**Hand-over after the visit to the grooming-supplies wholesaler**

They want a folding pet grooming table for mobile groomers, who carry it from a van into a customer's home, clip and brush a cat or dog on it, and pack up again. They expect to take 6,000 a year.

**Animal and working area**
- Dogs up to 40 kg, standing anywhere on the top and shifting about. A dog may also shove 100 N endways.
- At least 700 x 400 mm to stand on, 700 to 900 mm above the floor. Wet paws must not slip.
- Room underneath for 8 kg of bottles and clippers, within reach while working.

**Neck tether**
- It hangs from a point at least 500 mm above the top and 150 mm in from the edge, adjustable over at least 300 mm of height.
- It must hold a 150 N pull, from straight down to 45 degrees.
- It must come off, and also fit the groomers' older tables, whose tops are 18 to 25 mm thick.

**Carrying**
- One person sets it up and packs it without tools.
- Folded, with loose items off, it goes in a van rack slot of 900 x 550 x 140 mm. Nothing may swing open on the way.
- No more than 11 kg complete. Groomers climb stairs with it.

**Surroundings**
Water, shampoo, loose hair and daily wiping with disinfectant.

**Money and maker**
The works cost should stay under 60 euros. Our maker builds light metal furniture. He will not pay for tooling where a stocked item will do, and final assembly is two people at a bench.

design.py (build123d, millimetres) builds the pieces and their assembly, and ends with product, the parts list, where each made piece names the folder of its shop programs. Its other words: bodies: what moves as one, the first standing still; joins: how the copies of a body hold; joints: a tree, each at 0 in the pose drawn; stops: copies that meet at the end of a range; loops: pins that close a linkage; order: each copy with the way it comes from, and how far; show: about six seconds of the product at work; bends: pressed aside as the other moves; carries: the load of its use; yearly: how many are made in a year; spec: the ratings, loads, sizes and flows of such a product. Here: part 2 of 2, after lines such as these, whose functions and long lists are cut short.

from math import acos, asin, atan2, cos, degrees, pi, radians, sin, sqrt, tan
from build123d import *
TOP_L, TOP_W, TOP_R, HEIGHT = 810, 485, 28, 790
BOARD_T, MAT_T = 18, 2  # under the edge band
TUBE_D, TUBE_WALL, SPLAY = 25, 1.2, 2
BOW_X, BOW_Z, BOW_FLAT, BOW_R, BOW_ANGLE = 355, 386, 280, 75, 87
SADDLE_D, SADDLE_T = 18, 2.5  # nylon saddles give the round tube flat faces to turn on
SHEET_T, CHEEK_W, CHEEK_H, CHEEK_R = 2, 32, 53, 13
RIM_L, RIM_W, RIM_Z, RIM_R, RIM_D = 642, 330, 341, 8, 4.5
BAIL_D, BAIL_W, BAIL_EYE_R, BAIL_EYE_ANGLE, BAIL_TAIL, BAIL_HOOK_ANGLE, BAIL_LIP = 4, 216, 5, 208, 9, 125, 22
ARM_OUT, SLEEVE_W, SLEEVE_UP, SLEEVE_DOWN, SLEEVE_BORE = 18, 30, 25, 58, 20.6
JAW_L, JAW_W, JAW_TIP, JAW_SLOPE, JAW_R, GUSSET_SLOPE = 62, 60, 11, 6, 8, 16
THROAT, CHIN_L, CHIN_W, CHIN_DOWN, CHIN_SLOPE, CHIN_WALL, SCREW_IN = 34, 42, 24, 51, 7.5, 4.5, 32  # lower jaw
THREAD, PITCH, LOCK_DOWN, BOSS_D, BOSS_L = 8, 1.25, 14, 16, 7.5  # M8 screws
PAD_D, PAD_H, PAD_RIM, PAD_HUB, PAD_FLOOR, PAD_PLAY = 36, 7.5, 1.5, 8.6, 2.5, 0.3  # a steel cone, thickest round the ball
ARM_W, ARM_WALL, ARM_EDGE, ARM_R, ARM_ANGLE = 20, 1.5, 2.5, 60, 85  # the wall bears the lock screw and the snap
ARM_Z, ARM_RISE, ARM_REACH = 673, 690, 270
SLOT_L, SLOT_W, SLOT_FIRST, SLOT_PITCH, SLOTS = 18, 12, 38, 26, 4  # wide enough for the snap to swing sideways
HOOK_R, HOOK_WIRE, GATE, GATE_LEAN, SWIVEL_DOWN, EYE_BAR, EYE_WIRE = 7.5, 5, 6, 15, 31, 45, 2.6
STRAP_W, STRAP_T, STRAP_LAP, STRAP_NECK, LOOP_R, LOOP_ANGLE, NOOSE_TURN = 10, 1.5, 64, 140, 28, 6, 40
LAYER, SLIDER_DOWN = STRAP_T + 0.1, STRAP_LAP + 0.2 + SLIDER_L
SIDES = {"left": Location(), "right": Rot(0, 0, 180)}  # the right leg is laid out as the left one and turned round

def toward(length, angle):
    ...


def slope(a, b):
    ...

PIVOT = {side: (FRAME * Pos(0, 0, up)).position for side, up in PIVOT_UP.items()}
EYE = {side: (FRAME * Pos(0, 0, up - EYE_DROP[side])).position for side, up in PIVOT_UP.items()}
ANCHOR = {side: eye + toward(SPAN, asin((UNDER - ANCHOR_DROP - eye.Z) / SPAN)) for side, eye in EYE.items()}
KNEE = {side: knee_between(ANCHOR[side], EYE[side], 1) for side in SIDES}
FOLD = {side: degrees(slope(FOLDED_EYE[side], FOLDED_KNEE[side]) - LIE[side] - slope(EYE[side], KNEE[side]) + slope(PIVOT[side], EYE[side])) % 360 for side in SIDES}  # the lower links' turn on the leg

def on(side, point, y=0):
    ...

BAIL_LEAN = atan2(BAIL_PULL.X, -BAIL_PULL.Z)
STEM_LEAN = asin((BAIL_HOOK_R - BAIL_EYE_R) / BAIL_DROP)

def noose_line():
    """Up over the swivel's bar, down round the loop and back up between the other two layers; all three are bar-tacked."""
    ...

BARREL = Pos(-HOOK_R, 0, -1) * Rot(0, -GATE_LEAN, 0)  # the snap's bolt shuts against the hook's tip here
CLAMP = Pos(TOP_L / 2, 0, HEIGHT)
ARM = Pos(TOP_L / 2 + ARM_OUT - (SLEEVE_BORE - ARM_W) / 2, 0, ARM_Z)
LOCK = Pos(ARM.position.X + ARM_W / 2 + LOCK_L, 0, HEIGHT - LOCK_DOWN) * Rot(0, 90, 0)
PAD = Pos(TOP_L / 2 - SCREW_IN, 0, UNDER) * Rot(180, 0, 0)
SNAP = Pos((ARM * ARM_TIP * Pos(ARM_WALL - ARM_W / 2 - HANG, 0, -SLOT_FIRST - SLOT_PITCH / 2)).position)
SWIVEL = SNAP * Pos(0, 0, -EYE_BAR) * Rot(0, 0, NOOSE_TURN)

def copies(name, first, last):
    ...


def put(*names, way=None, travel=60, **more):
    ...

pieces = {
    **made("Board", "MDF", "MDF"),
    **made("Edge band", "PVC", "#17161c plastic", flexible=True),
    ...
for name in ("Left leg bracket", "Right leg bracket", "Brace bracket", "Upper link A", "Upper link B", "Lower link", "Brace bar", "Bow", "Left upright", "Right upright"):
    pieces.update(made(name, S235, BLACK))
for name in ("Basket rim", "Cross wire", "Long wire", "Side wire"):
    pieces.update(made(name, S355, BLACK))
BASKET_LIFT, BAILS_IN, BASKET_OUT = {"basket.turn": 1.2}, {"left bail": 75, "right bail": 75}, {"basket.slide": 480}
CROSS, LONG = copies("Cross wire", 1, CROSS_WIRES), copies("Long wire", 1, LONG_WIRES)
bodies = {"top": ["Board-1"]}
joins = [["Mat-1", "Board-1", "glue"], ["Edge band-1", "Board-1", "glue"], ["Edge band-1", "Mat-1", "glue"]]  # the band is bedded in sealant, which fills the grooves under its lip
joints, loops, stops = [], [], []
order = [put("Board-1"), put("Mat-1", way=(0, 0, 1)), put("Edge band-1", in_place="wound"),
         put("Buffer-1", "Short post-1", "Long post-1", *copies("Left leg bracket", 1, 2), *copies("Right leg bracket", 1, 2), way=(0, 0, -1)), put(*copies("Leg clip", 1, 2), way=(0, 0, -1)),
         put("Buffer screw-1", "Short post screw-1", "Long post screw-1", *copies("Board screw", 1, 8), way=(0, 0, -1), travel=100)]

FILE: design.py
for n, side in enumerate(SIDES, 1):
    first, second = 2 * n - 1, 2 * n
    axis = on(side, (0, 1, 0))
    leg_up, bar_up = (on(side, v) for v in (toward(1, radians(90 - SPLAY)), toward(1, slope(EYE[side], KNEE[side]) + pi / 2)))
    uprights, springs = copies(f"{side.title()} upright", 1, 2), [f"Knee washer-{n}", f"Knee spring-{n}"]
    caps, lowers, uppers = copies("Foot cap", first, second), copies("Lower link", first, second), [f"Upper link A-{n}", f"Upper link B-{n}"]
    bodies[f"{side} leg"] = [f"Bow-{n}", *uprights, *caps, *copies("Saddle", 2 * first - 1, 2 * second), *copies("Saddle", 8 + first, 8 + second), *copies("Eye rivet", first, second)]
    bodies[f"{side} lower links"] = [f"Brace bar-{n}", *lowers]
    bodies[f"{side} upper links"] = [*uppers, *springs, *copies("Knee rivet", first, second), *copies("Brace spacer", 4 + first, 4 + second)]
    joins += [[name, f"Bow-{n}", "weld"] for name in uprights] + [[name, f"Brace bar-{n}", "weld"] for name in lowers]  # MIG
    joins += [[name, f"Bow-{n}", "press"] for name in caps]
    after = {**BASKET_LIFT, **BAILS_IN, **BASKET_OUT, **({"left fold": FOLD["left"]} if side == "right" else {})}
    joints += [
        {"name": f"{side} leg", "type": "hinge", "on": "top", "moves": f"{side} leg", "at": on(side, PIVOT[side]), "axis": axis},
        {"name": f"{side} stay", "type": "hinge", "on": "top", "moves": f"{side} upper links", "at": on(side, ANCHOR[side]), "axis": axis, "holds_by": [springs[1], lowers[1]]},
        {"name": f"{side} fold", "type": "hinge", "on": f"{side} leg", "moves": f"{side} lower links", "at": on(side, EYE[side]), "axis": -axis, "range": [0, FOLD[side]],
         "lifted": True, "holds_by": [f"Leg clip-{n}", f"Bow-{n}"], "after": after},
    ]
    loops += [{"between": [f"{side} upper links", f"{side} lower links"], "at": on(side, KNEE[side]), "axis": axis}]
    stops += [{"joint": f"{side} fold", "at": 0, "between": [uppers[0], lowers[0]]}, {"joint": f"{side} fold", "at": FOLD[side], "between": ["Bow-1", "Buffer-1" if side == "left" else "Right upright-1"]}]
    frame = [put(f"Bow-{n}"), put(*uprights, way=leg_up), put(caps[0], way=-leg_up), put(caps[1], way=-leg_up)]
    brace = [put(f"Brace bar-{n}"), put(*lowers, way=-bar_up)]
    rivets, bolts = [], []
    for k, i, inward in ((0, first, axis), (1, second, -axis)):
        brace += [put(name, way=inward, travel=20) for name in (springs[k], f"Brace spacer-{4 + i}", uppers[k], f"Knee rivet-{i}", f"Brace spacer-{i}", f"Brace bracket-{i}", f"Brace rivet-{i}")]
        frame += [put(f"Saddle-{8 + i}", way=inward, travel=20)]
        rivets += [put(f"Eye rivet-{i}", way=inward, travel=40)]
        # With the upright in its fork, each saddle is laid on the tube and slid along it under a cheek; the bolt pins both
        bolts += [put(f"Saddle-{j}", path=[-leg_up * CHEEK_H, off * SADDLE_D / 2, on(side, (-100, 0, 0))]) for j, off in ((2 * i - 1, axis), (2 * i, -axis))]
        bolts += [put(f"Leg bolt-{i}", way=-inward), put(f"Leg nut-{i}", way=inward, travel=20)]
    order += [{"group": f"{side} brace", "steps": brace}, {"group": f"{side} frame", "steps": [*frame, put(f"@{side} brace", way=on(side, (1, 0, 0)), travel=100), *rivets]},
              put(f"@{side} frame", way=(0, 0, -1), travel=100), *bolts, put(*copies("Board screw", 4 * n + 5, 4 * n + 8), way=(0, 0, -1), travel=HEIGHT)]

ARM_ALONG, ARM_UP = toward(1, radians(90 + ARM_ANGLE)), toward(1, radians(ARM_ANGLE))
LOOSE, CLAMP_OFF, CLAMP_WAY = 360, 80, toward(1, radians(6.5))  # the jaw rides up over the edge band's lip
OPEN = 360 * (THROAT + (SCREW_IN - PAD_HUB / 2) * tan(radians(CHIN_SLOPE)) - MAT_T - BOARD_T - PAD_H) / PITCH  # the pad is back on the lower jaw
SLIDER_RUN = -noose_line().bounding_box().min.Y - STRAP_T / 2 - SLIDER_DOWN  # down to the bottom of the loop
ARM_DOWN, ARM_OFF = -495, HEIGHT + SLEEVE_UP - ARM_Z + 5  # down to its bend, and up out of the sleeve
bodies.update({
    "basket": ["Basket rim-1", *CROSS, *LONG, "Side wire-1"],
    "left bail": ["Bail-1"],
    "right bail": ["Bail-2"],
    "clamp": ["Clamp body-1"],
    "clamp screw": ["Clamp screw-1", "Clamp pad-1", "Clamp knob-1"],
    "lock knob": ["Lock bolt-1", "Lock knob-1"],
    "arm": ["Arm-1", "Arm plug-1", "Arm plug-2", "Snap hook-1"],
    "gate": ["Snap bolt-1"],
    "swivel": ["Snap eye-1"],
    "noose": ["Noose-1"],
    "slider": ["Slider-1"],
})
joins += [[b, a, "weld"] for a in CROSS for b in ("Basket rim-1", *LONG, "Side wire-1")] + [[a, "Basket rim-1", "weld"] for a in LONG]  # resistance welds
joins += [["Arm plug-1", "Arm-1", "press"], ["Arm plug-2", "Arm-1", "press"],
          ["Clamp pad-1", "Clamp screw-1", "crimp"],
          ["Snap hook-1", "Arm-1", "linked"]]
# The rim's butt weld and the noose's bar tacks each join a piece to itself, and are not listed
joints += [
    {"name": "basket", "type": "turn-slide", "on": "top", "moves": "basket", "at": [0, -900, BOW_Z], "axis": [0, -1, 0], "about": [1, 0, 0],
     "range": {"turn": [0, BASKET_LIFT["basket.turn"]], "slide": [0, BASKET_OUT["basket.slide"]]}, "comes_out": True, "after": BAILS_IN, "holds_by": ["Bail-1", "Bow-1"]},
    *[{"name": f"{side} bail", "type": "hinge", "on": "basket", "moves": f"{side} bail", "at": on(side, (-RIM_L / 2, 0, RIM_Z)), "axis": on(side, (0, 1, 0)), "slack": True, "after": BASKET_LIFT} for side in SIDES],
    # Once loose, the clamp also shifts along the edge
    {"name": "clamp", "type": "slide", "on": "top", "moves": "clamp", "at": CLAMP.position, "axis": CLAMP_WAY, "range": [0, CLAMP_OFF], "comes_out": True, "after": {"clamp screw": 7 * LOOSE}, "holds_by": ["Clamp pad-1", "Board-1"]},
    {"name": "clamp screw", "type": "screw", "on": "clamp", "moves": "clamp screw", "at": PAD.position, "axis": [0, 0, -1], "pitch": PITCH, "range": [0, OPEN]},
    {"name": "lock knob", "type": "screw", "on": "clamp", "moves": "lock knob", "at": LOCK.position, "axis": [1, 0, 0], "pitch": PITCH, "range": [0, 3600], "comes_out": True},
    {"name": "arm", "type": "slide", "on": "clamp", "moves": "arm", "at": ARM.position, "axis": [0, 0, 1], "range": [ARM_DOWN, ARM_OFF], "comes_out": True, "after": {"lock knob": LOOSE, "noose": 90}, "holds_by": ["Lock bolt-1", "Arm-1"]},
    {"name": "gate", "type": "slide", "on": "arm", "moves": "gate", "at": (SNAP * BARREL).position, "axis": toward(1, radians(GATE_LEAN - 90)), "range": [0, GATE], "holds_by": ["Snap bolt-1", "Snap hook-1"]},  # its own spring shuts it
    {"name": "swivel", "type": "hinge", "on": "arm", "moves": "swivel", "at": SNAP.position, "axis": [0, 0, 1]},
    {"name": "noose", "type": "hinge", "on": "swivel", "moves": "noose", "at": SWIVEL.position, "axis": Plane(SWIVEL).x_dir, "slack": True},
    {"name": "slider", "type": "slide", "on": "noose", "moves": "slider", "at": SWIVEL.position, "axis": [0, 0, -1], "range": [0, SLIDER_RUN], "holds_by": ["Slider-1", "Noose-1"]},
]
stops += [{"joint": "arm", "at": ARM_DOWN, "between": ["Arm-1", "Clamp body-1"]}, {"joint": "lock knob", "at": 0, "between": ["Lock bolt-1", "Arm-1"]},
          *[{"joint": "slider", "at": end, "between": ["Slider-1", "Noose-1"]} for end in (0, SLIDER_RUN)],
          {"joint": "clamp screw", "at": 0, "between": ["Clamp pad-1", "Board-1"]}, {"joint": "clamp screw", "at": OPEN, "between": ["Clamp pad-1", "Clamp body-1"]}]
OFF_RIM = [toward(-2 * BAIL_TAIL, pi / 2 + BAIL_LEAN - STEM_LEAN), toward(15, BAIL_LEAN - STEM_LEAN), (0, 0, 60)]  # a bail's open eye slips over the rim
order += [
    {"group": "basket", "steps": [put("Basket rim-1"), put(*CROSS, way=(0, 0, 1)), put(*LONG, way=(0, 0, -1)), put("Side wire-1", way=(0, 0, -1)),
                                  *[put(f"Bail-{n}", path=[on(side, move) for move in OFF_RIM]) for n, side in enumerate(SIDES, 1)]]},
    put("Clamp body-1", way=CLAMP_WAY, travel=CLAMP_OFF), put("Clamp pad-1", path=[(0, 0, -3), (0, -JAW_W, 0), (CLAMP_OFF, 0, 0)]), put("Clamp screw-1", "Clamp knob-1", way=(0, 0, -1)),
    put("@basket", path=[[0, 0, 40]]),
    {"group": "arm tube", "steps": [put("Arm-1"), put("Arm plug-1", way=(0, 0, -1)), put("Arm plug-2", way=ARM_ALONG)]},
    # Slider and swivel are threaded on before the noose is sewn, and the snap is clipped to the arm
    {"group": "arm", "steps": [put("Snap hook-1", "Snap bolt-1", "Snap eye-1"), put("Noose-1", in_place="threaded"), put("Slider-1", along="Noose-1"),
                               put("@arm tube", path=[ARM_UP * -4, ARM_ALONG * SLOT_PITCH / 2, ARM_UP * 30], aside={"Snap bolt-1": toward(GATE, radians(GATE_LEAN - 90))})]},
    put("@arm", way=(0, 0, 1), travel=ARM_OFF),
    put("Lock bolt-1", "Lock knob-1", way=(1, 0, 0)),
]

product = {
    "name": "Folding pet grooming table", "yearly": 6000,
    "pieces": pieces, "bodies": bodies, "joins": joins, "joints": joints, "loops": loops, "stops": stops, "order": order,
    "bends": [["Noose-1", "Slider-1"], ["Knee spring-1", "Lower link-2"], ["Knee spring-2", "Lower link-4"]],
    "carries": [{"on": ["Mat-1"], "newtons": 500}, {"on": CROSS, "newtons": 100}],
    "spec": {"grams": 11000, "loads": [{"on": "Arm-1", "newtons": 200, "way": [0, 0, -1], "at": SNAP.position}, *[{"joint": name, "newton_metres": 2.5} for name in ("lock knob", "clamp screw")]]},
    "show": [{"move": {"lock knob": LOOSE}, "seconds": 0.5}, {"move": {"arm": -90, "slider": 50}, "seconds": 1}, {"move": {"lock knob": 0}, "seconds": 0.5},
             {"move": BASKET_LIFT, "seconds": 0.3}, {"move": BAILS_IN, "seconds": 0.3}, {"move": BASKET_OUT, "seconds": 0.7},
             {"move": {"left fold": FOLD["left"]}, "seconds": 1.6}, {"move": {"right fold": FOLD["right"]}, "seconds": 1.6}],
}
